Hand-over after the visit. The customer sells automation parts from a catalogue to small packing shops and integrators. They want an area vacuum gripper with its own gauge, to hang on a light robot arm and pick cartons, boards and film-wrapped packs. They expect to sell 300 a year at a middle price: buyers compare, but pay for one that works out of the box.

**Lifting**
- 5 kg of airtight goods, lifted level, with twice that force in hand; half the load on porous board.
- Short packs may leave up to 20 mm at one end of the gripping face uncovered.
- Surfaces bow by up to 3 mm.
- Release within 0.3 s.

**Connections**
- One 6 mm tube, air at 5 bar, never above 6. Use no more than 60 l/min at 5 bar.
- One M12 A-coded five-pin plug: 24 V DC, 0.25 A at most, PNP commands for "suction off" and "blow off", and a "load gripped" signal back.
- The robot adapter has two M5 screws 25 mm apart, with a G1/8 stud midway.
- A power cut or stop must not drop the load.

**Room and mass**
- It works between machine guides, so everything must stay within 80 x 135 mm in plan and 110 mm in height, cable and tube aside.
- 0.6 kg at most.

**Surroundings**
- Dry hall, a lot of cardboard dust. Users must be able to clean or renew whatever clogs, with hand tools.
- People work alongside: 75 dB(A) at 1 m at most.
- The gauge must be readable from a metre, standing at the cable end.
- Fitters grab whatever sticks up: allow 150 N sideways on gauge and plug.

The customer has mills, lathes and an assembly bench. Foundries, moulders, sheet-metal shops, printing bureaus, platers, gasket cutters and electronics assemblers are all within reach.

The designer's answer:

**What the face has to do**

5 kg weighs 49 N, so I need 98 N. I don't want to rely on more than 0.6 bar of vacuum, which asks for 98 / 0.06 = 1,633 mm² of suction area. The harder demand is the free strip of 20 mm.

Three bellows cups of 30 mm would hold 127 N at 0.6 bar, but the strip takes one of them off the pack and leaves 85 N. One large foam-edged chamber is worse: a gap of about 4 mm² already swallows everything a small ejector draws.

So I divide the face into ten cells of 14.5 mm on a 20 mm grid, two by five. Together they have 1,651 mm² and hold 99 N at 0.6 bar. Each breathes through its own 0.5 mm hole. An open cell then leaks 0.196 mm² x 11.8 l/min per mm² x 0.82 = 1.9 l/min, and the rest keep their grip. The strip uncovers one row, two cells.

The face is EPDM foam, 56 x 116 x 10 mm. It stands 7.5 mm below its plate, so it can give 5 mm and follow a bowed pack. Dust would soon block a 0.5 mm hole, so a fleece disc lies ahead of each one, over an 11 mm dish that opens 95 mm² of it to the flow. Between two discs 4 mm of bare plate remains, to which the foam sticks. Without that land, air would creep from an open cell to a covered one.

**Making the vacuum**

A pump on the floor would turn the only tube into a vacuum line and leave no air to blow off with, so an ejector goes on board. A 1.0 mm throat at 5 bar passes 0.785 mm² x 6 bar absolute x 11.8 x 0.9 = 50 l/min.

One stage should draw about 26 l/min free and reach 0.88 bar. That is deep enough, but slow on porous board. A second stage in series uses the same air again and should bring the free flow to about 42 l/min. It sucks through a rubber flap that shuts as the vacuum deepens. These flows are estimates until I have one on the bench.

The three brass nozzles are turned and bonded into one cartridge. Its bore steps through 10, 11 and 12 mm, so each O-ring slides only into its own step. The exhaust strikes felt, turns sideways and leaves by three slots.

**Switching, and holding on without current**

A direct solenoid valve on a 2.5 mm seat has 4.9 mm² x 0.6 MPa = 2.9 N against it. A 10 mm wide, 1 W coil gives about 1 N. I therefore use two such coils as pilots for two 10 mm pistons. Supply air stands round each piston's nose: 59 mm² x 0.5 MPa = 29 N, less about 12 N of spring, lifts it with 17 N. Pilot air behind the piston lets the spring shut it.

The suction pilot is normally closed and the blow-off pilot normally open. With air but no current, suction runs and blow-off stays shut, as the stop rule asks. A throttle meters the blow-off, so that the pack isn't thrown. At 1.2 mm it would pass about 65 l/min, more than the 60 allowed, so it is 1.0 mm: 65 x (1.0 / 1.2)² = 45 l/min.

The valve plate lies hard on the body, with O-rings in grooves, so no soft gasket changes the 1.5 mm stroke. At 6 bar each bore pushes on it with 137 mm² x 0.6 MPa = 82 N. The lower two of its four M3 screws take three quarters of the pair's 164 N, or 62 N each.

**One block with the channels inside**

Separate valve and ejector housings would need hoses between them. I drill everything into one body, 60 x 120 mm, with its mounting face 53 mm above the foam's free face. It has about 155 cm³: 220 g in acetal, 420 g in aluminium. Aluminium would bring the gripper to about 0.7 kg, so acetal it is.

At 300 a year it is milled, and a mould for so many crossing bores wouldn't pay. The screws of both plates, of the covers and of the gauge's bracket, and those for the adapter, run in brass inserts; the ejector's retainer is screwed straight into the acetal. The inlet and gauge threads are cut in the acetal itself, so air can't escape round an insert. Tightened to 1.5 N m, each pulls with about 1,500 / (0.2 x 9.7) = 770 N, which on a sealing ring of 69 mm² makes 11 MPa.

The suction plate is milled from ABS, which takes the foam's adhesive. The covers and the board's holder are sintered in PA12, which needs no tool and allows recesses and pegs in one piece. Gaskets, felt and foam are cut from sheet.

**Bought parts and wiring**

I buy the pilots, vacuum switch, 40 mm gauge, M12 plug, push-in fitting, light pipes, inserts and seals. The plug stands upright in the valve cover's roof, which keeps the cable inside the plan. A five-wire ribbon runs from it to an upright board. The coils and the switch plug in there from above. Two lamps, not drawn yet like the rest of the board's circuit, will show the commands through light pipes.

The switch is set to 0.7 bar. With eight cells covered I expect 0.75 bar, with seven 0.69, so "load gripped" should mean at least eight. But seven come within 0.02 bar of the setting, on estimated flows, and at 0.7 bar eight hold only 92 N of the 98. The setting must be worked out anew once the ejector is measured. Small or porous packs, which must be lighter, need a lower setting, made with a screwdriver through the cover's side.

**Putting it together, and keeping it clean**

Inserts and channel plug go in first, then the ejector from the far end and the pistons from the near end. Valve plate, pilots, switch and board follow. The valve cover lies beside the body while its ribbon is plugged in. Flap, suction plate, filter discs and foam go on from below, fitting and gauge from above. The gauge's bracket is slid on last, from the far end.

Users renew the foam and discs together. Behind the far cover, a groove in the ejector's tail lets a screwdriver lever the cartridge out.

**Check against the brief**

- *5 kg with factor 2:* met on paper with the face covered: 0.8 bar gives 132 N. With 20 mm free, eight cells at 0.75 bar give 99 N against 98. That has no margin and must be tested.
- *Porous board, 2.5 kg:* needs 0.3 bar inside the cells. To be tested on real board.
- *3 mm bow:* the foam has 5 mm to give. Sealing to be tested.
- *Release in 0.3 s:* valves 40 ms, chamber about 14 ms, cells about 40 ms. To be tested.
- *Air:* 50 l/min while it sucks and 45 l/min while it blows, within the limit by calculation. Both at once would take 95 and miss it, so the robot must give "suction off" before "blow off". Nothing in the gripper enforces that yet; the board's circuit must.
- *Current:* two coils at 42 mA, switch 17 mA and signal 50 mA make 151 mA, which leaves 99 of the 250 for the two lamps. Met.
- *Plug, tube and adapter:* one five-pin A-coded M12, one 6 mm fitting, and M5 inserts 25 mm apart with a G1/8 midway: met. The adapter's room beside the gauge is open.
- *Power cut:* met, as long as there is air and the arm brakes at less than 3.0 m/s²; missed if the compressor stops too.
- *Plan:* 72.7 x 120.6 mm, met. The gauge's bracket overhangs one side by 12.5 mm.
- *Height:* 100 mm, met.
- *Mass:* about 0.5 kg, an estimate. To be weighed.
- *Dust:* the discs can be renewed with hand tools, and so can the felts behind the far cover and the inlet's screen under the fitting. Their life is to be tested.
- *Noise:* to be tested.
- *Gauge:* it faces the cable end, and its 0.1 bar marks are 7 mm apart. But the dial begins only 4.5 mm beside the middle, and the stud alone reaches 4.9 mm, so from straight ahead the adapter's neck hides part of it: missed there. I must ask the customer whether a view from one side will do, and test that with the adapter on.
- *150 N sideways:* at the gauge's top edge this is 150 N x 47 mm = 7.1 N m at the spot face. Tightening resists only 770 N x 6.8 mm of ring radius = 5.2 N m, so a bracket milled from aluminium holds the gauge's case in a hoop. Silicone adhesive fills the 0.25 mm between them. A push lengthwise pulls hardest on one of the bracket's two M3 screws: 7,100 x 20.5 / (20.5² + 3.5²) = 337 N, or 4.7 MPa round its insert. Whether these inserts and the acetal thread hold and stay tight, the plug's hold in its printed roof, and the cover's on its one screw and two pegs, are to be tested.
- *Middle price:* not costed.

Three weak spots remain. There is no non-return valve, so the load drops if the air fails. The supply needs one, and behind it an air tank that lasts until the pack is down. At 50 l/min, a tank that may fall by 1 bar needs 50 l for each minute. How long it must last, and how far the pressure may fall, are still to be worked out. Fast or tilted moves use up the force in hand, so the instructions ask for a level face and, at full load, no more than 1 m/s² upward and sideways. With a friction of 0.3, which I assume and must test, that takes 5 x (9.81 + 1 + 1 / 0.3) = 71 N of the 99. The pack slips if a stop brakes the arm harder than 0.3 x (99 / 5 - 9.81) = 3.0 m/s², and I must ask the customer how hard theirs brakes. And the gauge's bracket rises 47 mm above the mounting face, so the adapter needs a slim neck at least that tall, on a flange that reaches less than 14 mm towards the gauge. I must ask whether the customer's is so shaped; if not, the gauge must move.

**Open points**

Not yet in the model that follows:
- Holding up release: non-return valve, air tank, the board's circuit with its lamps, the customer's answers on the dial, on the adapter's shape and on the arm's braking.

design.py (build123d, millimetres) builds the pieces and their assembly, and ends with product, the parts list, where each made piece names the folder of its shop programs. Its other words: bodies: what moves as one, the first standing still; joins: how the copies of a body hold; joints: a tree, each at 0 in the pose drawn; holds_by: the pair that keeps a setting, or hand, or load; stops: copies that meet at the end of a range; springs: their two ends; cables: drawn only; order: each copy with the way it comes from, and how far; show: about six seconds of the product at work; stands: false if it is held, hung or bolted down; mounted: what a wall, door or bench holds; part_of: the larger machine; limbs: a latch, tab or flap that bends as part of its piece; carries: the load of its use; yearly: how many are made in a year; spec: the ratings, loads, sizes and flows of such a product; drives: what moves each axis; tools: tool points with their payload. Part 1 of 2:

FILE: design.py
"""Foam-faced area vacuum gripper, 120 x 60, with a two-stage ejector, piloted suction and blow-off valves and a gauge.

Air enters at the push-in fitting and stands round the noses of two pistons. The suction piston feeds the ejector, which
empties the chamber over the foam's ten filtered cells; the blow-off piston feeds the chamber itself. A solenoid pilot shuts or
frees each piston. With air but no current the gripper sucks, so that it keeps its load when the power fails.
"""
from math import cos, radians, sin, tan

from build123d import *


# ---- Outside: heights are from the foam's face
WIDTH, LENGTH, CORNER = 60, 120, 5
RIM, SEAM, DECK, TOP = 7.5, 11.5, 25, 53  # suction plate's rim, its seam, the covers' seat, mounting face
NEAR, FAR = -22, 38  # end faces of the valve block
PORT_X = 21.5
INLET, GAUGE, SPARE, BREATHER = (-PORT_X, -11), (PORT_X, 24), (-PORT_X, 24), (21, -11)
MOUNTS = [(-12.5, 0), (12.5, 0)]
STUD = (0, 0)  # a blind G1/8 that takes the flange's stud
PORTS = [INLET, GAUGE]  # tapped in the body, so that the only way out for the air is past the sealing ring
PORT_SPOT, PORT_TAP, PORT_DRILL = (15, 1.5), 10, 11.5  # the ISO 1179 spot face is flat to 14 across beside the rounded edge; depths from the top

# ---- Standard sizes
G18, G18_PITCH, G18_CORE = 9.728, 0.907, 8.8  # ISO 228 G1/8
M3_CORE, M3_CLEAR, M3_CBORE, M3_CSINK = 2.5, 3.4, 6, 6.9
M3_TAP, M3_DRILL = 7.5, 8.4  # depths in acetal
M5, M5_CORE = 5, 4.2
M3_INSERT, M5_INSERT, PORT_INSERT = (4, 5.7), (6.4, 9.5), (11.5, 10)  # diameter, length
M3_INSERT_HOLE, M5_INSERT_HOLE, PORT_INSERT_HOLE = 7, 10.5, 10.8  # depths
CORD, SQUEEZED, RING_GROOVE = 1.5, 1.2, 2  # O-ring cord, its room and the groove's width
FACE_CORD, FACE_GROOVE_DEPTH = 1, 0.75  # O-rings between two faces that are screwed hard together
LEAD_IN = 0.3
BARB_TIGHT, BARB_PITCH = 0.09, 1.5  # brass that is pressed into acetal
DRILL_POINT = tan(radians(31))  # length of a 118 degree point for each mm of radius

# ---- Foam and suction plate
FOAM_W, FOAM_L, FOAM_R = 56, 116, 3
FOAM_T = 10  # 2.5 of it lies in the plate's recess
CELL_D, CELL_PITCH, CELL_ROWS = 14.5, 20, 5  # ten cells hold 99 N at -0.6 bar
CELLS = [(x * CELL_PITCH / 2, (k - CELL_ROWS // 2) * CELL_PITCH) for x in (-1, 1) for k in range(CELL_ROWS)]
RESTRICTOR_D, RESTRICTOR_MOUTH = 0.5, (3, 1.2)  # the mouth's diameter and depth
MAT_D, MAT_SEAT_D, MAT_T = 15.8, 16, 0.5  # a filter mat for each cell, sunk in the plate ahead of its restrictor; the foam laps its rim
MAT_DISH = (11, 1)  # it spans a dish, so that 95 mm2 of it filter for one hole
MAT_TOP = FOAM_T + MAT_T
KEY_HOLE = 7.2  # lets the plate's screws out through the foam
SLIP = 0.1  # play a side of the foam and of the plate's spigot, and at the seam
CEILING = 14.5  # where the plate's spigot meets the body
SCREW_X, SCREW_Y, SCREW_END = 22, CELL_PITCH / 2, 52  # 4.8 of foam seals each from the nearest cells
PLATE_SCREWS = [(-SCREW_X, -SCREW_Y), (-SCREW_X, SCREW_Y), (0, SCREW_END), (SCREW_X, SCREW_Y), (SCREW_X, -SCREW_Y), (0, -SCREW_END)]
CSINK_SUNK = 0.1

# ---- Vacuum chamber
CHAMBER_W, CHAMBER_L, CHAMBER_TOP = 31, 86, 18
LOBE_W, LOBE_L = 47, 14  # cross channel to the gauge and the spare port
LOBES = [(0, -GAUGE[1]), (0, GAUGE[1])]  # one at each end, so that the plate and its gasket seal either way round
CHAMBER_R, LOBE_ROOT_R = 3.5, 4
SEAL_LINE, SEAL_W, SEAL_T = 1.75, 2, 2  # middle of the gasket outside the chamber, its width and thickness
SEAL_GROOVE_W, SEAL_GROOVE_DEPTH = 2.5, 1.4
TAPPING_D, TAPPING_L = 3, 26.5
SPARE_TAP, SPARE_DRILL = 13, 14.5

# ---- Main valves and their channels
AXIS_Z, VALVE_X = 33, 12.5
SUCTION_X, BLOW_X = -VALVE_X, VALVE_X
BORE_D, BORE_DEPTH = 10, 14
OUTLET_D, OUTLET_END = 2.5, -3
BLOW_Y, BLOW_HOLE_D, BLOW_HOLE_L = -4.5, 2.5, 11
THROTTLE_D = 1  # meters the blow-off to 45 l/min, which raises the chamber to about 0.05 bar
SUPPLY_D, SUPPLY_L, GALLERY_D = 4.2, 20.5, 4
PLUG_L = 5
FEED_X, PILOT_PITCH, PILOT_HOLE_D = 3, 2.8, 1.2  # a pilot's three ports: supply, exhaust, output
VENT_X, SIGNAL_X = FEED_X + PILOT_PITCH, FEED_X + 2 * PILOT_PITCH
SENSE_Y, SENSE_Z, SENSE_D, SENSE_L, SENSE_CROSS_D = -17, 44, 2.5, 27, 2
BREATHER_D = 2  # the pilots' exhaust leaves the valve room here
BREATHER_Z, BREATHER_CROSS_D, BREATHER_CROSS_L = 43.5, 2.5, 12.5
STROKE = 1.5  # from the seat to the valve plate
PISTON_D, PISTON_HEAD, PISTON_L, NOSE_D = 9.92, 7.5, 12.3, 7
PISTON_GROOVE_D, PISTON_RING_AT = 7.4, 4
PISTON_RELIEF, SPRING_BORE = (8, 0.8), (5, 7)  # diameter, depth
PAD_D, PAD_T, PAD_RECESS_D, PAD_RECESS = 5, 1.5, 5.1, 1.1
SPRING_D, SPRING_WIRE, SPRING_COILS, SPRING_FREE = 4.7, 0.6, 7, 13
SPRING_FITTED = SPRING_BORE[1] + STROKE

# ---- Valve plate, about the pistons' axis height: it lies hard on the body and its inserts, and O-rings in its back seal
VALVE_PLATE_T, VALVE_PLATE_R = 7, 2
VALVE_PLATE = [(-26.5, -7.5), (26.5, -7.5), (26.5, 1), (13, 16.5), (-13, 16.5), (-26.5, 1)]
VALVE_PLATE_SCREWS = [(-22.5, -3.5), (22.5, -3.5), (VALVE_X, 10.5), (-VALVE_X, 10.5)]
VALVE_PLATE_CBORE = 3.1
BORE_RING, BORE_GROOVE_D, GROOVE_W = 11, 11.7, 1.5  # the ring's bore, the middle of its groove; squeezed 25%, the groove 72% full
CHANNEL_RING, CHANNEL_RECESS_D = 2, 4.1
VENT_DEPTH = 1  # a groove leads each pilot's exhaust out from under it
DOWELS, DOWEL_D, DOWEL_L, DOWEL_SLIP = [(-22, 2), (22, 2)], 2, 8, 2.1
DOWEL_DEPTH = DOWEL_L / 2 + 0.3  # both holes are blind, so that the dowel can't leave
PLATE_FRONT = NEAR - VALVE_PLATE_T

# ---- Pilot valves and switch, both of the 10 mm flange class: x from the gripper's middle, z out of the valve plate
PILOT_W, PILOT_H, PILOT_FROM, PILOT_COIL, PILOT_TO = 10, 12, 0.3, 11.5, 26.5
FLANGE_SCREWS, PILOT_SEAT = [(-3.4, 3.5), (3.4, -3.5)], 8.6  # two M1.6, diagonally about the middle port
PILOT_SCREWS = [(VENT_X + x, y) for x, y in FLANGE_SCREWS]
PILOT_SCREW_D, PILOT_CORE, PILOT_TAP, PILOT_DRILL = 1.6, 1.25, 4, 4.6
PILOT_AXIS, PILOT_ORIFICE, PILOT_BORE_D = 6, 1, 3.6
PLUNGER_FROM, PLUNGER_L, PLUNGER_D, PLUNGER_STROKE = 7.2, 10, 3.5, 0.5
PILOT_LEADS = [(23, -0.6), (23, 0.6)]
PILOT_RECESS_W, PILOT_GASKET_W, PILOT_GASKET_HOLE = 3.8, 3.4, 2  # the gasket lies in a recess of the valve's face
SWITCH_FROM, SWITCH_L, SWITCH_LEADS_X = -5.4, 30, 15.8
TRIMMER_D = 4  # on the switch's end; a screwdriver reaches it through the cover's right side

# ---- Ejector: stations along y
EJECTOR_FROM, EJECTOR_TO = -3, 48
END_PLAY = 0.3  # the supply air holds the ejector against its retainer
EJECTOR_BORES = [(10, EJECTOR_FROM - END_PLAY), (11, 4), (12, 20)]  # diameter, and where it ends
LAND_PLAY, SPIGOT_PLAY, SPIGOT_L = 0.1, 0.04, 2.5
NOZZLE_LAND, NOZZLE_L, NOZZLE_NOSE = 6, 11, (5, 2.4)  # the nose's diameter at root and tip
NOZZLE_THROAT, NOZZLE_EXIT, NOZZLE_FLARE, NOZZLE_INLET_DEPTH = 1, 1.4, 12, 8  # a Laval nozzle: it widens at 12 degrees in all
MIXER_FROM = EJECTOR_FROM + NOZZLE_LAND
MIXER_NECK_D, MIXER_LAND, MIXER_L, MIXER_NOSE = 9, (9.5, 15.5), 21.5, (6, 4)
MIXER_SOCKET, MIXER_THROAT, MIXER_EXIT, MIXER_PORT = (7, 6.5), 2, (2.8, 5.5), (3.5, 4.5)  # diameter, then length or place
DIFFUSER_FROM = MIXER_FROM + MIXER_LAND[1]
DIFFUSER_L = EJECTOR_TO - DIFFUSER_FROM
DIFFUSER_NECK_D, DIFFUSER_LAND, DIFFUSER_TAIL_D = 10, (10.5, FAR - DIFFUSER_FROM), 9
DIFFUSER_SOCKET, DIFFUSER_THROAT, DIFFUSER_EXIT, DIFFUSER_PORT = (8, 8), 3.6, (6, 14), (4, 5.3)
PRY_D, PRY_AT = 7, DIFFUSER_LAND[1] + 3.5  # a groove in the tail, where a screwdriver levers the ejector out
MOUTH = 0.5  # bevel at the entry of a throat
STAGE_1, STAGE_2, RISER_D = (SUCTION_X, 8), (SUCTION_X, GAUGE[1]), 5
RETAINER_T, RETAINER_W, RETAINER_PITCH = 2, 14, 20
RETAINER_SCREWS = [(SUCTION_X + s * RETAINER_PITCH / 2, FAR, AXIS_Z) for s in (-1, 1)]

# ---- Second-stage flap on a screwed seat, and the inlet's screen
FLAP_BORE, FLAP_ROOM = (11, 7), (7.8, 11)  # diameter, depth from the chamber's top
FLAP_THREAD, FLAP_PITCH, FLAP_TAP = 12, 1, 5.5
FLAP_D, FLAP_T, TONGUE_D, FLAP_SLIT, FLAP_NECK, FLAP_LIFT = 10.8, 0.5, 6.2, 0.7, 3, 20
FLAP_FITTED = 0.4  # its rim, when the seat's flange meets the chamber's top
FLAP_SEAT_FLANGE, FLAP_SEAT_H, FLAP_SEAT_BORE = (13.5, 1.2), FLAP_BORE[1] - FLAP_FITTED, 4.1
FLAP_SEAT_NOSE_D, FLAP_SEAT_THREAD, FLAP_SEAT_KEY = 10.7, (1, 4.3), (4, 4)  # the thread's ends; the hexagon socket's flats and depth
SCREEN_D, SCREEN_H = 8.5, 3.2

# ---- Covers
COVER_PROUD, COVER_GAP, COVER_NOSE_R = 0.2, 0.1, 8
COVER_WALL = 2.5
COVER_W, COVER_H = WIDTH + 2 * COVER_PROUD, TOP - DECK
COVER_END = LENGTH / 2 + COVER_PROUD
COVER_SCREW, COVER_RECESS_D = (-22.5, -52.5), 6.4  # the far cover is the near one's like, turned about z
COVER_FLOOR, COVER_BOSS = 3, 4.7
END_SCREW = (-17, FAR, 45.5)  # the far cover's second screw, lengthwise into the block
PEG_X, PEG_Z = WIDTH / 2 - CORNER, TOP - CORNER
PEG_D, PEG_L, PEG_HOLE, LUG = 4, 2.5, (4.6, 3), (7, 4)
LENS_X, LENS_MIDDLE, LENS_PITCH, LENS_D, LENS_RECESS = -8.6, 39, 5.5, 3.3, (3.7, 1)
LENS_Z = [LENS_MIDDLE + s * LENS_PITCH / 2 for s in (1, -1)]
LENS_SHANK, LENS_HOLE, LENS_L, LENS_BARB_PITCH = 2.89, 2.8, 4.2, 0.9
FELT_T, FELT_X, FELT_H, DUCT_END = 5, (-25, 17), 20, 8
FELT_GRIP = 0.5  # the felt is so much wider than its frame, and stays in the cover
EXHAUST_SLOT, EXHAUST_PITCH = (11, 2), 3.5

# ---- M12 plug (IEC 61076-2-101, A-coded, five pins): heights from the top face
M12_AT, M12_TURN, M12_LOCK_TURN, M12_NUT_TURN = (-19, -41), 37, 25, 12  # turns of the flats, the quick lock and the nut
M12_D, M12_CORE, M12_FLATS, M12_SHELL_H, M12_H = 12, 11, 10.9, 14.3, 15.4
M12_WASHER, M12_NUT = (14.7, 1.4), (14, 15.8, 2.8)  # diameter, height; flats, diameter, height
M12_ROOF, M12_PAD, M12_REAR, M12_PIN_CIRCLE = 3.5, 25, 7.5, 5
M12_PINS = [(M12_PIN_CIRCLE / 2 * cos(radians(a)), M12_PIN_CIRCLE / 2 * sin(radians(a))) for a in (45, 135, 225, 315)] + [(0, 0)]

# ---- Push-in fitting for 6 mm tube, blanking screw
FITTING_D, FITTING_H, FITTING_HEX, RELEASE_RING, RELEASE_GAP, TUBE_D = 11, 13.3, (13, 14, 4.2), 2, 0.4, 6
FITTING_THREAD, FITTING_RING_D = 8, 13.6  # the ring fills the spot face; at 1.5 N m it bears on the acetal with 11 MPa
BLANK_HEAD, WASHER_M5_T = (7, 1.7), 0.5
BLANK_THREAD = 12

# ---- Gauge: its z points out of the dial, from the stem's axis
GAUGE_Z, GAUGE_D, CASE_D, GAUGE_FRONT = 79, 39, 38, 10
GAUGE_BACK = -12
BEZEL_L, WINDOW_D, DIAL_FACE, POINTER_AT = 4, 34, 6, 6.8
STEM_SQUARE, GAUGE_WASHER = 13, (13.6, 3)  # half of the washer stands out of the spot face
GAUGE_THREAD = 10  # EN 837
SCALE, SCALE_ZERO, TICKS, TICK_R = 270, -45, 21, 15.3
ZERO_PIN_D, ZERO_PIN_R, ZERO_PIN_ANGLE = 1, 11.4, -49.5  # the pointer rests beside it

# ---- Gauge bracket: a hoop round the gauge's case, on a web and a foot
HOOP_BORE, HOOP_D = 38.5, 42  # adhesive fills the play round the case
BRACKET_WEB, BRACKET_FOOT = (2, WIDTH / 2 - CORNER), (-17, 14, 4)  # the web's ends in x; the foot's corner and its thickness
BRACKET_SCREWS = [(-4, 17.5), (-4, 34.5)]

# ---- Board, its holder and its connectors (Molex PicoBlade)
BOARD_W, BOARD_H, BOARD_T, BOARD_R = 42, 18, 1.6, 1
BOARD_X, BOARD_Y, BOARD_Z = 5, -52.9, 35
BOARD_HOLES, BOARD_HOLE_D = [(-18, -2.5), (18, -2.5)], 2.4
FOOT_D, FOOT_T, POST, POST_PILOT = 8.4, 3.5, 6, 1.7
HOLDER_SCREWS = [(BOARD_X + x, BOARD_Y + FOOT_D / 2) for x in (-10.5, 10.5)]
HOLDER_PEGS = [(BOARD_X + x, BOARD_Y + FOOT_D / 2) for x, _ in BOARD_HOLES]
# Right-angle headers along the board's top edge: their mouths look up, and lengths are from the row of pins
PIN_PITCH, PIN_HOLE, SOCKET_D, SOCKET_BACK, SOCKET_FLOOR, SOCKET_MOUTH, MATED_H = 1.25, 0.5, 3.4, -1.05, 1.2, 4.45, 6
PIN_ROW = BOARD_H / 2 - SOCKET_MOUTH
SOCKETS = {"J1": (15.5, 5), "J2": (-10, 2), "J3": (-4, 2), "J4": (2.5, 3)}  # place on the board, ways
WIRE_D, WIRE_BEND = 0.9, 3

UP, DOWN, BACK, FORWARD, RIGHT, LEFT = (0, 0, 1), (0, 0, -1), (0, 1, 0), (0, -1, 0), (1, 0, 0), (-1, 0, 0)
ON_BASE = (Align.CENTER, Align.CENTER, Align.MIN)
UNDER_BASE = (Align.CENTER, Align.CENTER, Align.MAX)


def level(z, points):
    """Points of the plan at height z."""
    return [(x, y, z) for x, y in points]


def on_near_face(points):
    """Points of the valve plate, where they lie on the block's near face."""
    return [(x, NEAR, AXIS_Z + y) for x, y in points]


def both(x, y):
    return [(-x, y), (x, y)]


def drill(points, way, d, depth, flat=False, bevel=0):
    """Blind holes in the piece that is being built: with a drill's point or a flat floor, and a 45 degree lead-in."""
    with Locations(*[Plane(p, z_dir=way) for p in points]):
        Cylinder(d / 2, depth, align=ON_BASE, mode=Mode.SUBTRACT)
        if bevel:
            Cone(d / 2 + bevel, d / 2, bevel, align=ON_BASE, mode=Mode.SUBTRACT)
        if not flat:
            with Locations((0, 0, depth)):
                Cone(d / 2, 0, d / 2 * DRILL_POINT, align=ON_BASE, mode=Mode.SUBTRACT)


def tap(points, way, d, core, thread, depth, flat=False):
    """Blind tapped holes: the core hole, and the thread at its major diameter."""
    drill(points, way, core, depth, flat)
    drill(points, way, d, thread, flat=True)


def half_section(*points):
    """The (radius, z) outline of a round piece."""
    with BuildSketch(Plane.XZ) as section:
        Polygon(*points, align=None)
    return section.sketch


def ring_groove(outer_d, root_d, z):
    """The section of a groove as wide as an O-ring's, with its middle at z."""
    return half_section((root_d / 2, z - RING_GROOVE / 2), (outer_d, z - RING_GROOVE / 2), (outer_d, z + RING_GROOVE / 2), (root_d / 2, z + RING_GROOVE / 2))


def barbed(d, length, pitch=BARB_PITCH):
    """The outline of a plug that enters with z = length first. Land, ramp and groove take a third of the pitch each."""
    crest, root, third, points = d / 2, d / 2 - pitch / 5, pitch / 3, []
    for k in range(int(length // pitch)):
        tip = length - k * pitch
        points += [(root, tip), (crest, tip - third), (crest, tip - 2 * third), (root, tip - 2 * third)]
    return [(crest, 0)] + points[-3::-1]


def hexagon(flats, z=0):
    with BuildSketch(Plane.XY.offset(z)) as plan:
        RegularPolygon(flats / 2, 6, major_radius=False)
    return plan.sketch


def rounded_plan(grow, z=0):
    """The foam's outline, grown all round."""
    with BuildSketch(Plane.XY.offset(z)) as plan:
        RectangleRounded(FOAM_W + 2 * grow, FOAM_L + 2 * grow, FOAM_R + grow)
    return plan.sketch


def body_plan(z=0):
    with BuildSketch(Plane.XY.offset(z)) as plan:
        RectangleRounded(WIDTH, LENGTH, CORNER)
    return plan.sketch


def chamber_plan(grow=0, z=0):
    """The vacuum chamber with its cross channels, grown all round."""
    with BuildSketch(Plane.XY.offset(z)) as plan:
        Rectangle(CHAMBER_W + 2 * grow, CHAMBER_L + 2 * grow)
        with Locations(*LOBES):
            Rectangle(LOBE_W + 2 * grow, LOBE_L + 2 * grow)
        is_root = lambda v: abs(v.X) < CHAMBER_W / 2 + grow + 1 and abs(v.Y) < CHAMBER_L / 2
        corners, roots = [v for v in plan.vertices() if not is_root(v)], [v for v in plan.vertices() if is_root(v)]
        fillet(corners, CHAMBER_R + grow)
        fillet([v for v in plan.vertices() if any(v.distance_to(r) < 0.01 for r in roots)], LOBE_ROOT_R - grow)
    return plan.sketch


def valve_plate_plan():
    with BuildSketch() as plan:
        Polygon(*VALVE_PLATE, align=None)
        fillet(plan.vertices(), VALVE_PLATE_R)
    return plan.sketch


COVER_SCREWS = [COVER_SCREW, (-COVER_SCREW[0], -COVER_SCREW[1])]
PILOT_SCREW_HOLES = [(s * x, s * y) for s in (-1, 1) for x, y in PILOT_SCREWS]
SENSE = (0, SENSE_Z - AXIS_Z)
SWITCH_SCREW_HOLES = [(SENSE[0] + x, SENSE[1] + y) for x, y in FLANGE_SCREWS]
CHANNELS = both(FEED_X, 0) + [SENSE]  # the fine holes that cross from the body into the valve plate
PORT_FACE = TOP - PORT_SPOT[1]
THROTTLE = (BLOW_X, BLOW_Y, CHAMBER_TOP + BLOW_HOLE_L)
GALLERY = (-WIDTH / 2, INLET[1], AXIS_Z)
GALLERY_L = WIDTH / 2 + BLOW_X - BORE_D / 4


def make_body():
    with BuildPart() as body:
        extrude(body_plan(SEAM), DECK - SEAM)
        with Locations((0, (NEAR + FAR) / 2, DECK)):
            Box(WIDTH, FAR - NEAR, TOP - DECK, align=ON_BASE)
        fillet(body.edges().filter_by(Axis.Y).group_by(Axis.Z)[-1], CORNER)

        # Underside: seat of the suction plate, chamber, and the ways up from it
        extrude(rounded_plan(0, SEAM), CEILING - SEAM, mode=Mode.SUBTRACT)
        extrude(chamber_plan(0, CEILING), CHAMBER_TOP - CEILING, mode=Mode.SUBTRACT)
        drill(level(CEILING, PLATE_SCREWS), UP, M3_INSERT[0], M3_INSERT_HOLE)
        drill(level(CHAMBER_TOP, [STAGE_1]), UP, RISER_D, AXIS_Z - CHAMBER_TOP)
        tap(level(CHAMBER_TOP, [STAGE_2]), UP, FLAP_THREAD, FLAP_BORE[0], FLAP_TAP, FLAP_BORE[1], flat=True)
        drill(level(CHAMBER_TOP, [STAGE_2]), UP, *FLAP_ROOM, flat=True)
        drill(level(CHAMBER_TOP, [GAUGE, SPARE]), UP, TAPPING_D, TAPPING_L)
        drill([(0, SENSE_Y, CHAMBER_TOP)], UP, SENSE_D, SENSE_L)
        drill([(BLOW_X, BLOW_Y, CHAMBER_TOP)], UP, BLOW_HOLE_D, BLOW_HOLE_L)
        drill([THROTTLE], UP, THROTTLE_D, AXIS_Z - THROTTLE[2])

        # Top and decks
        drill(level(TOP, MOUNTS), DOWN, M5_INSERT[0], M5_INSERT_HOLE, flat=True)
        drill(level(TOP, BRACKET_SCREWS), DOWN, M3_INSERT[0], M3_INSERT_HOLE)
        drill(level(TOP, [STUD]), DOWN, PORT_INSERT[0], PORT_INSERT_HOLE, flat=True)
        drill(level(TOP, PORTS), DOWN, *PORT_SPOT, flat=True)
        tap(level(TOP, PORTS), DOWN, G18, G18_CORE, PORT_TAP, PORT_DRILL, flat=True)
        drill(level(TOP, [INLET]), DOWN, SUPPLY_D, SUPPLY_L)
        tap(level(TOP, [SPARE]), DOWN, M5, M5_CORE, SPARE_TAP, SPARE_DRILL)
        drill(level(TOP, [BREATHER]), DOWN, BREATHER_D, TOP - BREATHER_Z)
        drill(level(DECK, COVER_SCREWS), DOWN, M3_INSERT[0], M3_INSERT_HOLE)
        tap(level(DECK, HOLDER_SCREWS), DOWN, 3, M3_CORE, M3_TAP, M3_DRILL)
        drill(level(DECK, HOLDER_PEGS), DOWN, *PEG_HOLE, flat=True)

        # Near face: piston bores and pilot channels; the supply gallery comes from the side
        drill(on_near_face(both(VALVE_X, 0)), BACK, BORE_D, BORE_DEPTH, flat=True, bevel=LEAD_IN)
        drill(on_near_face(both(VALVE_X, 0)), BACK, OUTLET_D, OUTLET_END - NEAR)
        drill([GALLERY], RIGHT, GALLERY_D, GALLERY_L)
        drill(on_near_face(both(FEED_X, 0)), BACK, PILOT_HOLE_D, INLET[1] - NEAR)
        drill(on_near_face([SENSE]), BACK, SENSE_CROSS_D, SENSE_Y - NEAR)
        drill([(BREATHER[0], NEAR, BREATHER_Z)], BACK, BREATHER_CROSS_D, BREATHER_CROSS_L)
        drill(on_near_face(VALVE_PLATE_SCREWS), BACK, M3_INSERT[0], M3_INSERT_HOLE)
        drill(on_near_face(DOWELS), BACK, DOWEL_SLIP, DOWEL_DEPTH)
        drill([(x, NEAR, z) for x, z in both(PEG_X, PEG_Z)], BACK, *PEG_HOLE, flat=True)

        # Far face: the ejector's stepped bore, so that each O-ring meets only its own step
        for step, (d, end) in enumerate(EJECTOR_BORES):
            drill([(SUCTION_X, FAR, AXIS_Z)], FORWARD, d, FAR - end, flat=step == 0, bevel=LEAD_IN)
        tap(RETAINER_SCREWS, FORWARD, 3, M3_CORE, M3_TAP, M3_DRILL)
        drill([END_SCREW], FORWARD, M3_INSERT[0], M3_INSERT_HOLE)
        drill([(x, FAR, z) for x, z in both(PEG_X, PEG_Z)], FORWARD, *PEG_HOLE, flat=True)
    return body.part


def make_suction_plate():
    with BuildPart() as plate:
        extrude(body_plan(RIM), SEAM - SLIP - RIM)
        extrude(rounded_plan(-SLIP, RIM), CEILING - RIM)
        chamfer(plate.edges().group_by(Axis.Z)[-1] + plate.edges().group_by(Axis.Z)[0], LEAD_IN)
        extrude(rounded_plan(SLIP, RIM), FOAM_T - RIM, mode=Mode.SUBTRACT)
        drill(level(FOAM_T, CELLS), UP, MAT_SEAT_D, MAT_T, flat=True)
        drill(level(MAT_TOP, CELLS), UP, *MAT_DISH, flat=True)
        groove = chamber_plan(SEAL_LINE + SEAL_GROOVE_W / 2, CEILING) - chamber_plan(SEAL_LINE - SEAL_GROOVE_W / 2, CEILING)
        extrude(groove, SEAL_GROOVE_DEPTH, dir=DOWN, mode=Mode.SUBTRACT)
        drill(level(CEILING, CELLS), DOWN, *RESTRICTOR_MOUTH)
        with Locations(*level(CEILING, CELLS)):
            Hole(RESTRICTOR_D / 2)
        drill(level(FOAM_T, PLATE_SCREWS), UP, M3_CLEAR, CEILING - FOAM_T, flat=True, bevel=(M3_CSINK - M3_CLEAR) / 2)
    return plate.part


def make_foam_pad():
    with BuildPart() as pad:
        extrude(rounded_plan(0), FOAM_T)
        with Locations(*CELLS):
            Hole(CELL_D / 2)
        with Locations(*PLATE_SCREWS):
            Hole(KEY_HOLE / 2)
    return pad.part


def make_filter_mat():
    """The foam sticks to bare plate all round it, which keeps the cells apart. The blow-off flushes it backward, and it is changed with the foam."""
    with BuildPart() as mat:
        Cylinder(MAT_D / 2, MAT_T, align=ON_BASE)
    return mat.part


def make_chamber_gasket():
    with BuildPart() as gasket:
        extrude(chamber_plan(SEAL_LINE + SEAL_W / 2), SEAL_T)
        extrude(chamber_plan(SEAL_LINE - SEAL_W / 2), SEAL_T, mode=Mode.SUBTRACT)
    return gasket.part


def cover_form(seam, inset=0):
    """A cover's solid form, or with inset its room. It stands on z = 0 and ends, open, at y = seam."""
    end, height = -COVER_END + inset, COVER_H - inset
    with BuildPart() as form:
        with BuildSketch(Plane.YZ) as side:
            Polygon((end, 0), (seam, 0), (seam, height), (end, height), align=None)
            fillet(side.vertices().group_by(Axis.X)[0].sort_by(Axis.Y)[-1], COVER_NOSE_R - inset)
        extrude(amount=COVER_W / 2 - inset, both=True)
        flanks = form.edges().group_by(Axis.X)
        fillet([e for e in flanks[0] + flanks[-1] if e.center().Z > 1 and e.center().Y < seam - 1], CORNER - inset)
    return form.part


def cover_shell(seam, pads=()):
    """What both covers share: the shell, the screw's boss and recess, and two pegs that enter the valve block."""
    x, y = COVER_SCREW
    with BuildPart() as shell:
        add(cover_form(seam))
        with BuildPart(mode=Mode.SUBTRACT) as room:
            add(cover_form(seam, COVER_WALL))
            with BuildSketch():
                with Locations((x - COVER_BOSS, y - COVER_BOSS)):
                    RectangleRounded(4 * COVER_BOSS, 4 * COVER_BOSS, COVER_BOSS)
            extrude(amount=COVER_H, mode=Mode.SUBTRACT)
            for pad in level(COVER_H - M12_ROOF, pads):  # a thicker roof, on which the plug's flange bears
                drill([pad], UP, M12_PAD, M12_ROOF, flat=True)
        drill([(x, y, COVER_FLOOR)], UP, COVER_RECESS_D, COVER_H, flat=True)
        drill([(x, y, 0)], UP, M3_CLEAR + 0.2, COVER_FLOOR, flat=True)
        with Locations(*[Plane((u, seam, v - DECK), z_dir=BACK) for u, v in both(PEG_X, PEG_Z)]):
            Cylinder(LUG[0] / 2, LUG[1], align=UNDER_BASE)
            Cylinder(PEG_D / 2, PEG_L, align=ON_BASE)
        chamfer(shell.edges().group_by(Axis.Y)[-1], 0.5)
    return shell.part


LENSES = [(LENS_X, -COVER_END, z - DECK) for z in LENS_Z]


def make_valve_cover():
    with BuildPart() as cover:
        add(cover_shell(NEAR - COVER_GAP, [M12_AT]))
        with BuildSketch(Plane.XY.offset(COVER_H)):
            with Locations(M12_AT):
                Circle(M12_D / 2 + 0.2)
                Rectangle(2 * M12_D, M12_FLATS + 0.4, rotation=M12_TURN, mode=Mode.INTERSECT)
        extrude(amount=-M12_ROOF, mode=Mode.SUBTRACT)
        drill(LENSES, BACK, *LENS_RECESS, flat=True)
        drill(LENSES, BACK, LENS_HOLE, COVER_WALL, flat=True)
        drill([(COVER_W / 2, PLATE_FRONT - PILOT_H / 2, SENSE_Z - DECK)], LEFT, TRIMMER_D, COVER_WALL, flat=True, bevel=LEAD_IN)  # to the switch's trimmer
    return cover.part


def make_silencer_cover():
    """Built like the valve cover, and fitted turned by 180 degrees."""
    screw = (-END_SCREW[0], -FAR, END_SCREW[2] - DECK)
    with BuildPart() as cover:
        add(cover_shell(-FAR - COVER_GAP))
        with BuildPart():  # ribs that frame the felt
            with BuildSketch(Plane.XZ.offset(COVER_END)):
                with Locations(*[(x, FELT_H) for x in (-9, 4)]):
                    Rectangle(2, COVER_H, align=(Align.CENTER, Align.MIN))
                with Locations((-FELT_X[0], FELT_H / 2)):
                    Rectangle(CORNER, 3, align=(Align.MIN, Align.CENTER))
                with Locations((-FELT_X[1], 0)):
                    Rectangle(1.8, COVER_H, align=(Align.MAX, Align.MIN))
            extrude(amount=-COVER_WALL - 3 * FELT_T)
            with Locations(Plane(screw, z_dir=FORWARD)):
                Cylinder(COVER_BOSS, COVER_END - FAR, align=ON_BASE)
            add(cover_form(-FAR, 1), mode=Mode.INTERSECT)
        drill([screw], FORWARD, M3_CLEAR + 0.2, COVER_FLOOR, flat=True)
        drill([(screw[0], screw[1] - COVER_FLOOR, screw[2])], FORWARD, COVER_RECESS_D, COVER_END - FAR, flat=True)
        with BuildSketch(Plane.XZ.offset(COVER_END)):
            with Locations((-DUCT_END, AXIS_Z - DECK)):
                with GridLocations(0, EXHAUST_PITCH, 1, 3):
                    SlotOverall(*EXHAUST_SLOT)
        extrude(amount=-COVER_WALL, mode=Mode.SUBTRACT)
    return cover.part


def felt_plan():
    """The silencer's outline, about the ejector's axis height. The notch for the screw's boss lets it in one way only."""
    with BuildSketch() as plan:
        with Locations((sum(FELT_X) / 2, DECK + FELT_H / 2 - AXIS_Z)):
            RectangleRounded(FELT_X[1] - FELT_X[0] + FELT_GRIP, FELT_H, 1)
        with Locations((END_SCREW[0], END_SCREW[2] - AXIS_Z)):
            Circle(COVER_BOSS, mode=Mode.SUBTRACT)
    return plan.sketch


def make_silencer_duct():
    with BuildPart() as duct:
        extrude(felt_plan(), FELT_T)
        with BuildSketch():
            with Locations(((SUCTION_X + DUCT_END) / 2, 0)):
                SlotCenterToCenter(DUCT_END - SUCTION_X, DIFFUSER_TAIL_D)
        extrude(amount=FELT_T, mode=Mode.SUBTRACT)
    return duct.part


def make_silencer_pad():
    with BuildPart() as pad:
        extrude(felt_plan(), FELT_T)
        with BuildSketch():
            with Locations((DUCT_END, 0)):
                RectangleRounded(EXHAUST_SLOT[0], DIFFUSER_TAIL_D, 2)
        extrude(amount=FELT_T, mode=Mode.SUBTRACT)
    return pad.part


def make_valve_plate():
    front = lambda points: level(VALVE_PLATE_T, points)
    with BuildPart() as plate:
        extrude(valve_plate_plan(), VALVE_PLATE_T)
        with Locations(*front(VALVE_PLATE_SCREWS)):
            CounterBoreHole(M3_CLEAR / 2, M3_CBORE / 2, VALVE_PLATE_CBORE)
        with Locations(*front(CHANNELS + both(SIGNAL_X, 0))):
            Hole(PILOT_HOLE_D / 2)
        tap(front(PILOT_SCREW_HOLES + SWITCH_SCREW_HOLES), DOWN, PILOT_SCREW_D, PILOT_CORE, PILOT_TAP, PILOT_DRILL)
        with BuildSketch(Plane.XY.offset(VALVE_PLATE_T)):
            with Locations(*both(VENT_X, -PILOT_W / 2)):
                SlotCenterToCenter(PILOT_W, GROOVE_W, rotation=90)
        extrude(amount=-VENT_DEPTH, mode=Mode.SUBTRACT)

        # Back: room for the O-rings round the pistons' bores and the fine channels
        with BuildSketch():
            with Locations(*both(VALVE_X, 0)):
                Circle((BORE_GROOVE_D + GROOVE_W) / 2)
                Circle((BORE_GROOVE_D - GROOVE_W) / 2, mode=Mode.SUBTRACT)
        extrude(amount=FACE_GROOVE_DEPTH, mode=Mode.SUBTRACT)
        drill(level(0, CHANNELS), UP, CHANNEL_RECESS_D, FACE_GROOVE_DEPTH, flat=True)
        drill(level(0, DOWELS), UP, DOWEL_SLIP, DOWEL_DEPTH)
    return plate.part


def land(d, start, end):
    """The outline of a diameter with a lead-in at both ends."""
    return [(d / 2 - LEAD_IN, start), (d / 2, start + LEAD_IN), (d / 2, end - LEAD_IN), (d / 2 - LEAD_IN, end)]


PISTON_OUTLINE = land(PISTON_D, 0, PISTON_HEAD) + [(NOSE_D / 2, PISTON_HEAD)] + land(NOSE_D, PISTON_HEAD, PISTON_L)[2:]


def make_piston():
    with BuildPart() as piston:
        revolve(half_section((0, 0), *PISTON_OUTLINE, (0, PISTON_L)), Axis.Z)
        revolve(ring_groove(PISTON_D, PISTON_GROOVE_D, PISTON_RING_AT), Axis.Z, mode=Mode.SUBTRACT)
        drill([(0, 0, 0)], UP, *PISTON_RELIEF, flat=True)
        drill([(0, 0, 0)], UP, *SPRING_BORE, flat=True)
        drill([(0, 0, PISTON_L)], DOWN, PAD_RECESS_D, PAD_RECESS, flat=True)
    return piston.part


def make_seat_pad():
    with BuildPart() as pad:
        Cylinder(PAD_D / 2, PAD_T, align=ON_BASE)
    return pad.part


def make_piston_spring():
    with BuildPart() as spring:
        Cylinder(SPRING_D / 2, SPRING_FITTED, align=ON_BASE)
        Hole(SPRING_D / 2 - SPRING_WIRE)
    return spring.part


PLUG_BARBS = barbed(GALLERY_D + BARB_TIGHT, PLUG_L)


def make_channel_plug():
    with BuildPart() as plug:
        revolve(half_section((0, 0), *PLUG_BARBS, (0, PLUG_L)), Axis.Z)
    return plug.part


LAND_D = [d - LAND_PLAY for d, _ in EJECTOR_BORES]
GROOVE_D = [d - 2 * SQUEEZED for d, _ in EJECTOR_BORES]
RING_AT = [NOZZLE_LAND / 2, sum(MIXER_LAND) / 2, sum(DIFFUSER_LAND) / 2]


def spigot_and_nose(z, socket_d, nose, tip_z):
    """The outline from a land's shoulder at z, over the spigot that is bonded into the next nozzle, to the tip."""
    r = (socket_d - SPIGOT_PLAY) / 2
    return [(r, z), (r, z + SPIGOT_L - LEAD_IN), (r - LEAD_IN, z + SPIGOT_L), (nose[0] / 2, z + SPIGOT_L), (nose[1] / 2, tip_z)]


NOZZLE_OUTLINE = land(LAND_D[0], 0, NOZZLE_LAND) + spigot_and_nose(NOZZLE_LAND, MIXER_SOCKET[0], NOZZLE_NOSE, NOZZLE_L)
MIXER_OUTLINE = [(MIXER_NECK_D / 2, 0), (MIXER_NECK_D / 2, MIXER_LAND[0])] + land(LAND_D[1], *MIXER_LAND) + spigot_and_nose(MIXER_LAND[1], DIFFUSER_SOCKET[0], MIXER_NOSE, MIXER_L)
DIFFUSER_OUTLINE = [(DIFFUSER_NECK_D / 2, 0), (DIFFUSER_NECK_D / 2, DIFFUSER_LAND[0])] + land(LAND_D[2], *DIFFUSER_LAND) + [
    (DIFFUSER_TAIL_D / 2, DIFFUSER_LAND[1]), (DIFFUSER_TAIL_D / 2, DIFFUSER_L - LEAD_IN), (DIFFUSER_TAIL_D / 2 - LEAD_IN, DIFFUSER_L)]


def make_drive_nozzle():
    flare = (NOZZLE_EXIT - NOZZLE_THROAT) / 2 / tan(radians(NOZZLE_FLARE / 2))
    with BuildPart() as nozzle:
        revolve(half_section(*NOZZLE_OUTLINE, (NOZZLE_EXIT / 2, NOZZLE_L), (NOZZLE_THROAT / 2, NOZZLE_L - flare), (NOZZLE_THROAT / 2, 0)), Axis.Z)
        revolve(ring_groove(LAND_D[0], GROOVE_D[0], RING_AT[0]), Axis.Z, mode=Mode.SUBTRACT)
        drill([(0, 0, 0)], UP, OUTLET_D, NOZZLE_INLET_DEPTH)
    return nozzle.part


def venturi(step, outline, socket, throat, exit_cone, port):
    """A nozzle that takes the jet of the one before: socket with two suction ports, throat and widening cone."""
    length = outline[-1][1]
    with BuildPart() as nozzle:
        revolve(half_section(*outline, (exit_cone[0] / 2, length), (throat / 2, length - exit_cone[1]), (throat / 2, socket[1] + MOUTH), (throat / 2 + MOUTH, socket[1]),
                             (socket[0] / 2, socket[1]), (socket[0] / 2, LEAD_IN), (socket[0] / 2 + LEAD_IN, 0)), Axis.Z)
        revolve(ring_groove(LAND_D[step], GROOVE_D[step], RING_AT[step]), Axis.Z, mode=Mode.SUBTRACT)
        with Locations(Plane((0, 0, port[1]), z_dir=BACK)):
            Hole(port[0] / 2)
    return nozzle.part


def make_mixing_nozzle():
    return venturi(1, MIXER_OUTLINE, MIXER_SOCKET, MIXER_THROAT, MIXER_EXIT, MIXER_PORT)


def make_diffuser():
    with BuildPart() as diffuser:
        add(venturi(2, DIFFUSER_OUTLINE, DIFFUSER_SOCKET, DIFFUSER_THROAT, DIFFUSER_EXIT, DIFFUSER_PORT))
        revolve(ring_groove(DIFFUSER_TAIL_D, PRY_D, PRY_AT), Axis.Z, mode=Mode.SUBTRACT)
    return diffuser.part


def make_ejector_retainer():
    with BuildPart() as retainer:
        with BuildSketch():
            RectangleRounded(RETAINER_PITCH + 8, RETAINER_W, 4)
        extrude(amount=RETAINER_T)
        Hole(DIFFUSER_TAIL_D / 2 + 0.15)
        with GridLocations(RETAINER_PITCH, 0, 2, 1):
            Hole(M3_CLEAR / 2)
    return retainer.part


def make_gauge_bracket():
    """It is slid on from behind, with a slot for the gauge's stem, until the hoop meets the bezel."""
    (left, right), (foot_x, foot_y, thickness) = BRACKET_WEB, BRACKET_FOOT
    slot = GAUGE_WASHER[0] + 0.8
    with BuildPart() as bracket:
        with BuildSketch(Plane.XZ.offset(-FAR)):
            with Locations((GAUGE[0], GAUGE_Z)):
                Circle(HOOP_D / 2)
            with Locations((left, TOP)):
                Rectangle(right - left, GAUGE_Z - TOP, align=(Align.MIN, Align.MIN))
            with Locations((GAUGE[0], GAUGE_Z)):
                Circle(HOOP_BORE / 2, mode=Mode.SUBTRACT)
        extrude(amount=FAR - GAUGE[1] + GAUGE_FRONT - BEZEL_L)
        with Locations((foot_x, foot_y, TOP)):
            Box(GAUGE[0] - foot_x, FAR - foot_y, thickness, align=(Align.MIN, Align.MIN, Align.MIN))
        with Locations((GAUGE[0], GAUGE[1] + slot / 2, TOP)):
            Box(slot, 2 * slot, GAUGE_Z - TOP, align=(Align.CENTER, Align.MAX, Align.MIN), mode=Mode.SUBTRACT)
        drill(level(TOP + thickness, BRACKET_SCREWS), DOWN, M3_CLEAR + 0.2, thickness, flat=True)
    return bracket.part


def make_flap():
    with BuildPart() as flap:
        with BuildSketch():
            Circle(FLAP_D / 2)
            Circle(TONGUE_D / 2 + FLAP_SLIT, mode=Mode.SUBTRACT)
            Circle(TONGUE_D / 2)
            Rectangle(FLAP_NECK, TONGUE_D / 2 + 2 * FLAP_SLIT, align=(Align.CENTER, Align.MIN))
        extrude(amount=FLAP_T)
    return flap.part


FLAP_SEAT_RIM = [(FLAP_SEAT_FLANGE[0] / 2, -FLAP_SEAT_FLANGE[1]), (FLAP_SEAT_FLANGE[0] / 2, 0)]
FLAP_SEAT_NOSE = [(FLAP_THREAD / 2, FLAP_SEAT_THREAD[1] - (FLAP_THREAD - FLAP_SEAT_NOSE_D) / 2), (FLAP_SEAT_NOSE_D / 2, FLAP_SEAT_THREAD[1]),
                  *land(FLAP_SEAT_NOSE_D, 0, FLAP_SEAT_H)[2:]]


def make_flap_seat():
    """A bush, M12 x 1, that a 4 mm key screws in up to its flange. The socket ends short of the flap."""
    relief = [(FLAP_SEAT_NOSE_D / 2, 0), (FLAP_SEAT_NOSE_D / 2, FLAP_SEAT_THREAD[0]), (FLAP_THREAD / 2, FLAP_SEAT_THREAD[0])]
    with BuildPart() as seat:
        revolve(half_section(*FLAP_SEAT_RIM, *relief, *FLAP_SEAT_NOSE, (FLAP_SEAT_BORE / 2, FLAP_SEAT_H), (FLAP_SEAT_BORE / 2, -FLAP_SEAT_FLANGE[1])), Axis.Z)
        extrude(hexagon(FLAP_SEAT_KEY[0], -FLAP_SEAT_FLANGE[1]), FLAP_SEAT_KEY[1], mode=Mode.SUBTRACT)
    return seat.part


HOLDER_POSTS = [(x, 0, BOARD_Z - DECK + y) for x, y in BOARD_HOLES]


def make_board_holder():
    """About the board's middle, on the deck; the board lies against y = 0."""
    with BuildPart() as holder:
        Box(BOARD_W, FOOT_D, FOOT_T, align=(Align.CENTER, Align.MIN, Align.MIN))
        with Locations(*[(x, 0, 0) for x, _, _ in HOLDER_POSTS]):
            Box(POST, POST, HOLDER_POSTS[0][2] + POST / 2, align=(Align.CENTER, Align.MIN, Align.MIN))
        fillet(holder.edges().filter_by(Axis.Y).group_by(Axis.Z)[-1], 2)
        with Locations(*[(x - BOARD_X, y - BOARD_Y, 0) for x, y in HOLDER_PEGS]):
            Cylinder(PEG_D / 2, PEG_L, align=UNDER_BASE)
        chamfer(holder.edges().group_by(Axis.Z)[0], 0.5)
        drill([(x - BOARD_X, y - BOARD_Y, 0) for x, y in HOLDER_SCREWS], UP, M3_CLEAR + 0.2, FOOT_T, flat=True)
        drill(HOLDER_POSTS, BACK, POST_PILOT, POST, flat=True)
    return holder.part


def make_board():
    with BuildPart() as board:
        with BuildSketch():
            RectangleRounded(BOARD_W, BOARD_H, BOARD_R)
        extrude(amount=BOARD_T)
        with Locations(*BOARD_HOLES):
            Hole(BOARD_HOLE_D / 2)
        for x, ways in SOCKETS.values():
            with Locations((x, PIN_ROW)):
                with GridLocations(PIN_PITCH, 0, ways, 1):
                    Hole(PIN_HOLE / 2)
    return board.part


# ---- Bought parts


def make_socket_screw(d, length, head_d, key):
    """ISO 4762."""
    with BuildPart() as screw:
        Cylinder(head_d / 2, d, align=ON_BASE)
        Cylinder(d / 2, length, align=UNDER_BASE)
        ends = screw.edges().filter_by(GeomType.CIRCLE).sort_by(Axis.Z)
        chamfer([ends[0], ends[-1]], d / 10)
        extrude(hexagon(key, d), -0.55 * d, mode=Mode.SUBTRACT)
    return screw.part


def make_countersunk_screw():
    """ISO 10642 M3x10."""
    with BuildPart() as screw:
        revolve(half_section((0, 0), (0, -10), (1.2, -10), (1.5, -9.7), (1.5, -1.86), (3.36, 0)), Axis.Z)
        extrude(hexagon(2), -1.3, mode=Mode.SUBTRACT)
    return screw.part


def make_tapping_screw():
    """Pan head, 2.2 x 6.5."""
    with BuildPart() as screw:
        revolve(half_section((0, -6.5), (0.2, -6.5), (1.1, -4.75), (1.1, 0), (2.1, 0), (2.1, 1.05), (1.4, 1.8), (0, 1.8)), Axis.Z)
        with Locations((0, 0, 1.8)):
            with PolarLocations(0, 2, angular_range=180):
                Box(2.2, 0.5, 1, align=UNDER_BASE, mode=Mode.SUBTRACT)
    return screw.part


def make_insert(size, thread, bevel=0):
    with BuildPart() as insert:
        Cylinder(size[0] / 2, size[1], align=UNDER_BASE)
        chamfer(insert.edges().sort_by(Axis.Z)[0], LEAD_IN)
        drill([(0, 0, 0)], DOWN, thread, size[1], flat=True, bevel=bevel)
    return insert.part


def make_washer(d, height, bore):
    with BuildPart() as washer:
        Cylinder(d / 2, height, align=ON_BASE)
        Hole(bore / 2)
    return washer.part


def make_dowel():
    """ISO 2338."""
    with BuildPart() as dowel:
        Cylinder(DOWEL_D / 2, DOWEL_L, align=ON_BASE)
        chamfer(dowel.edges().filter_by(GeomType.CIRCLE), 0.2)
    return dowel.part


def make_o_ring(bore, cord=CORD):
    with BuildPart() as ring:
        Torus((bore + cord) / 2, cord / 2)
    return ring.part


def make_screen():
    """A ring with 200 micron mesh across its middle. It lies loose under the fitting, and tips out."""
    with BuildPart() as screen:
        Cylinder(SCREEN_D / 2, SCREEN_H, align=ON_BASE)
        for z, way in ((0, UP), (SCREEN_H, DOWN)):
            drill([(0, 0, z)], way, SCREEN_D - 1.2, SCREEN_H / 2 - 0.15, flat=True)
        with GridLocations(1.6, 1.6, 3, 3):
            Box(1.3, 1.3, SCREEN_H, align=ON_BASE, mode=Mode.SUBTRACT)
    return screen.part


def flange_screw_holes(points):
    """Two screw holes through a flange unit, and the notches where their heads bear."""
    with Locations(*[(x, 1.2 * y, PILOT_SEAT) for x, y in points]):
        Box(3.4, 4.8, PILOT_H, align=ON_BASE, mode=Mode.SUBTRACT)
    with Locations(*points):
        Hole(0.9)


def pilot_seal_plan(width):
    with BuildSketch() as plan:
        with Locations((VENT_X, 0)):
            SlotCenterToCenter(2 * PILOT_PITCH, width)
    return plan.sketch

def make_pilot_valve(rest_port, core_port):
    """Port block and coil. The plunger rests on one seat, and the coil draws it in against the other, in its core.
    The normally closed valve has the supply on the first and the exhaust on the second; the normally open one has them the other way."""
    core_end, (duct_y, duct_z) = PLUNGER_FROM + PLUNGER_L + 3, (1.7, 2.2)
    with BuildPart() as valve:
        with Locations((PILOT_FROM, 0, 0)):
            Box(PILOT_COIL - PILOT_FROM, PILOT_W, PILOT_H - 1, align=(Align.MIN, Align.CENTER, Align.MIN))
        with BuildSketch(Plane.YZ.offset(PILOT_COIL)):
            with Locations((0, PILOT_H / 2)):
                RectangleRounded(PILOT_W, PILOT_H, 1.5)
        extrude(amount=PILOT_TO - PILOT_COIL)
        flange_screw_holes(PILOT_SCREWS)
        extrude(pilot_seal_plan(PILOT_RECESS_W), FACE_GROOVE_DEPTH, mode=Mode.SUBTRACT)
        drill([(PLUNGER_FROM, 0, PILOT_AXIS)], RIGHT, PILOT_BORE_D, PLUNGER_L + PLUNGER_STROKE, flat=True)
        drill([(rest_port, 0, PILOT_AXIS)], RIGHT, PILOT_ORIFICE, core_end - rest_port, flat=True)
        for x, height in ((rest_port, PILOT_AXIS + 1), (SIGNAL_X, PILOT_AXIS), (core_port, duct_z + 1)):
            drill([(x, 0, 0)], UP, PILOT_HOLE_D, height, flat=True)

        # The duct from the core back to its port
        drill([(core_end, 0, duct_z - 1)], UP, PILOT_HOLE_D, PILOT_AXIS - duct_z + 2, flat=True)
        with Locations(*[(x, duct_y / 2, duct_z) for x in (core_port, core_end)]):
            Box(PILOT_ORIFICE, duct_y + PILOT_ORIFICE, PILOT_ORIFICE, mode=Mode.SUBTRACT)
        with Locations(((core_port + core_end) / 2, duct_y, duct_z)):
            Box(core_end - core_port, PILOT_ORIFICE, PILOT_ORIFICE, mode=Mode.SUBTRACT)
    return valve.part


def make_plunger():
    """Two flats let the air past it."""
    with BuildPart() as plunger:
        r, tip = PLUNGER_D / 2, 1
        revolve(half_section((0, 0), (tip, 0), (tip, 2.5), (r, 2.5), (r, PLUNGER_L - 1), (tip, PLUNGER_L - 1), (tip, PLUNGER_L), (0, PLUNGER_L)), Axis.Z)
        Box(2 * PLUNGER_D, 2.2, PLUNGER_L, align=ON_BASE, mode=Mode.INTERSECT)
    return plunger.part


def make_pilot_gasket():
    with BuildPart() as gasket:
        extrude(pilot_seal_plan(PILOT_GASKET_W), FACE_CORD)
        with Locations((FEED_X, 0), (VENT_X, 0), (SIGNAL_X, 0)):
            Hole(PILOT_GASKET_HOLE / 2)
    return gasket.part


def make_vacuum_switch():
    """About its port. The trimmer is sunk in the far end."""
    trimmer = (SWITCH_FROM + SWITCH_L, 0, PILOT_H / 2)
    with BuildPart() as switch:
        with Locations((SWITCH_FROM, 0, 0)):
            Box(SWITCH_L, PILOT_W, PILOT_H, align=(Align.MIN, Align.CENTER, Align.MIN))
        fillet(switch.edges().filter_by(Axis.X).group_by(Axis.Z)[-1], 1)
        flange_screw_holes(FLANGE_SCREWS)
        drill([(0, 0, 0)], UP, CHANNEL_RECESS_D, FACE_GROOVE_DEPTH, flat=True)
        drill([(0, 0, 0)], UP, PILOT_HOLE_D, 4, flat=True)
        drill([trimmer], LEFT, TRIMMER_D, 0.5, flat=True)
        with Locations(trimmer):
            Box(2.5, 0.6, TRIMMER_D - 1, mode=Mode.SUBTRACT)
    return switch.part


def make_blanking_screw():
    with BuildPart() as screw:
        Cylinder(BLANK_HEAD[0] / 2, BLANK_HEAD[1], align=ON_BASE)
        Cylinder(M5 / 2, BLANK_THREAD, align=UNDER_BASE)
        ends = screw.edges().filter_by(GeomType.CIRCLE).sort_by(Axis.Z)
        chamfer([ends[0], ends[-1]], LEAD_IN)
        extrude(hexagon(2.5, BLANK_HEAD[1]), -2.5, mode=Mode.SUBTRACT)
    return screw.part


def turned_hexagon(flats, d, height):
    """A hexagon whose corners are turned off, with a bevel on top."""
    with BuildPart() as nut:
        revolve(half_section((0, 0), (d / 2, 0), (d / 2, height - 0.4), (flats / 2 - 0.1, height), (0, height)), Axis.Z)
        extrude(hexagon(flats), height, mode=Mode.INTERSECT)
    return nut.part


def make_air_fitting():
    top = FITTING_H + RELEASE_GAP + RELEASE_RING
    with BuildPart() as fitting:
        add(turned_hexagon(*FITTING_HEX))
        Cylinder(FITTING_D / 2, FITTING_H, align=ON_BASE)
        Cylinder(FITTING_D / 2 - 1.5, top, align=ON_BASE)
        with Locations((0, 0, top)):
            Cylinder(FITTING_D / 2, RELEASE_RING, align=UNDER_BASE)
        chamfer(fitting.edges().group_by(Axis.Z)[-1], 0.2)
        Cylinder(G18 / 2, FITTING_THREAD, align=UNDER_BASE)
        drill([(0, 0, top)], DOWN, TUBE_D + 0.1, top - 1.5, flat=True, bevel=0.2)
        Hole(2)
    return fitting.part


def make_plug_shell():
    """The thread is cut away on two sides for the quick lock; two flats key the shell in the cover."""
    core, crest = M12_CORE / 2, M12_D / 2
    ridges = lambda first, count: [p for k in range(count) for p in ((core, first + k), (crest, first + k + 0.4), (crest, first + k + 0.5), (core, first + k + 0.9))]
    with BuildPart() as shell:
        revolve(half_section((core - 0.5, 8.5), *ridges(8.5, 5), (core - 0.5, 13.4)), Axis.Z)
        Box(7, 2 * M12_D, M12_SHELL_H, rotation=(0, 0, M12_LOCK_TURN - M12_TURN), align=ON_BASE, mode=Mode.SUBTRACT)
        revolve(half_section((0, -M12_ROOF), (crest, -M12_ROOF), (crest, 4.3), (core, 4.7), *ridges(4.8, 2), (core, M12_SHELL_H), (0, M12_SHELL_H)), Axis.Z)
        Box(2 * M12_D, M12_FLATS, 2 * M12_SHELL_H, mode=Mode.INTERSECT)
        for z, width, height in ((4.3, 0.15, 8.2), (12.5, 1.4, 0.2)):  # the die's seam up each flat, and the step where it ends
            with Locations((0, -M12_FLATS / 2, z), (0, M12_FLATS / 2, z)):
                Box(width, 0.2, height, align=ON_BASE, mode=Mode.SUBTRACT)
        with Locations((0, 0, -M12_ROOF)):
            Cylinder(7.2, 2, align=UNDER_BASE)
        Hole(4.8)
    return shell.part


def make_plug_insert():
    with BuildPart() as insert:
        revolve(half_section((0, 1 - M12_REAR), (4.8, 1 - M12_REAR), (4.8, M12_SHELL_H), (5.4, M12_SHELL_H), (5.4, M12_H), (4.3, M12_H), (4.3, 6), (0, 6)), Axis.Z)
        with Locations((0, 4, 6)):
            Cylinder(0.7, 8.8, align=ON_BASE)  # the A-code key
        with Locations(*M12_PINS):
            Hole(0.5)
    return insert.part


def make_plug_pin():
    with BuildPart() as pin:
        Cylinder(0.5, M12_REAR + 12, align=ON_BASE)
        fillet(pin.edges().sort_by(Axis.Z)[-1], 0.4)
    return pin.part


def make_plug_nut():
    with BuildPart() as nut:
        add(turned_hexagon(*M12_NUT))
        drill([(0, 0, M12_NUT[2])], DOWN, M12_D, M12_NUT[2], flat=True, bevel=0.2)
    return nut.part


def make_lens():
    """A press-in light pipe with a barbed shank; its head bears on z = 0."""
    shank = LENS_L - LENS_RECESS[1]
    with BuildPart() as lens:
        Cylinder(LENS_D / 2, LENS_RECESS[1] + 0.2, align=ON_BASE)
        fillet(lens.edges().sort_by(Axis.Z)[-1], 0.8)
        revolve(half_section((0, 0), *[(r, -z) for r, z in barbed(LENS_SHANK, shank, LENS_BARB_PITCH)], (0, -shank)), Axis.Z)
    return lens.part


def make_socket(ways):
    """About its row of pins, on the board's back; the plug comes from above."""
    row = (ways - 1) * PIN_PITCH
    with BuildPart() as socket:
        with Locations((0, SOCKET_D / 2, SOCKET_BACK)):
            Box(row + 3, SOCKET_D, SOCKET_MOUTH - SOCKET_BACK, align=ON_BASE)
        with Locations((0, SOCKET_D / 2, SOCKET_FLOOR)):
            Box(row + 2, SOCKET_D - 1, SOCKET_MOUTH, align=ON_BASE, mode=Mode.SUBTRACT)
        with Locations((0, SOCKET_D, SOCKET_FLOOR + 1)):
            Box(1, 1.2, SOCKET_MOUTH, align=ON_BASE, mode=Mode.SUBTRACT)  # keyway
        with GridLocations(PIN_PITCH, 0, ways, 1):
            Cylinder(PIN_HOLE / 2 - 0.05, BOARD_T + 0.8, rotation=(90, 0, 0), align=ON_BASE)
    return socket.part


def make_lead_plug(ways):
    row = (ways - 1) * PIN_PITCH
    with BuildPart() as plug:
        with Locations((0, SOCKET_D / 2, MATED_H)):
            Box(row + 2.06, SOCKET_D - 1, MATED_H - SOCKET_FLOOR, align=UNDER_BASE)  # friction lock
            Box(row + 3, SOCKET_D, 1, align=UNDER_BASE)
        with Locations((0, SOCKET_D - 0.5, MATED_H)):
            Box(0.8, 1, MATED_H - SOCKET_FLOOR - 1.2, align=UNDER_BASE)  # key
    return plug.part


STEM_DROP = GAUGE_Z - PORT_FACE - GAUGE_WASHER[1]  # from the dial's middle to the stem's shoulder


def gauge_square():
    with BuildPart() as square:
        with Locations(Plane((0, -STEM_DROP, 0), x_dir=RIGHT, z_dir=BACK)):
            Box(STEM_SQUARE, STEM_SQUARE - 2, 12, align=ON_BASE)
        chamfer(square.edges().filter_by(Axis.Y), 0.4)
    return square.part
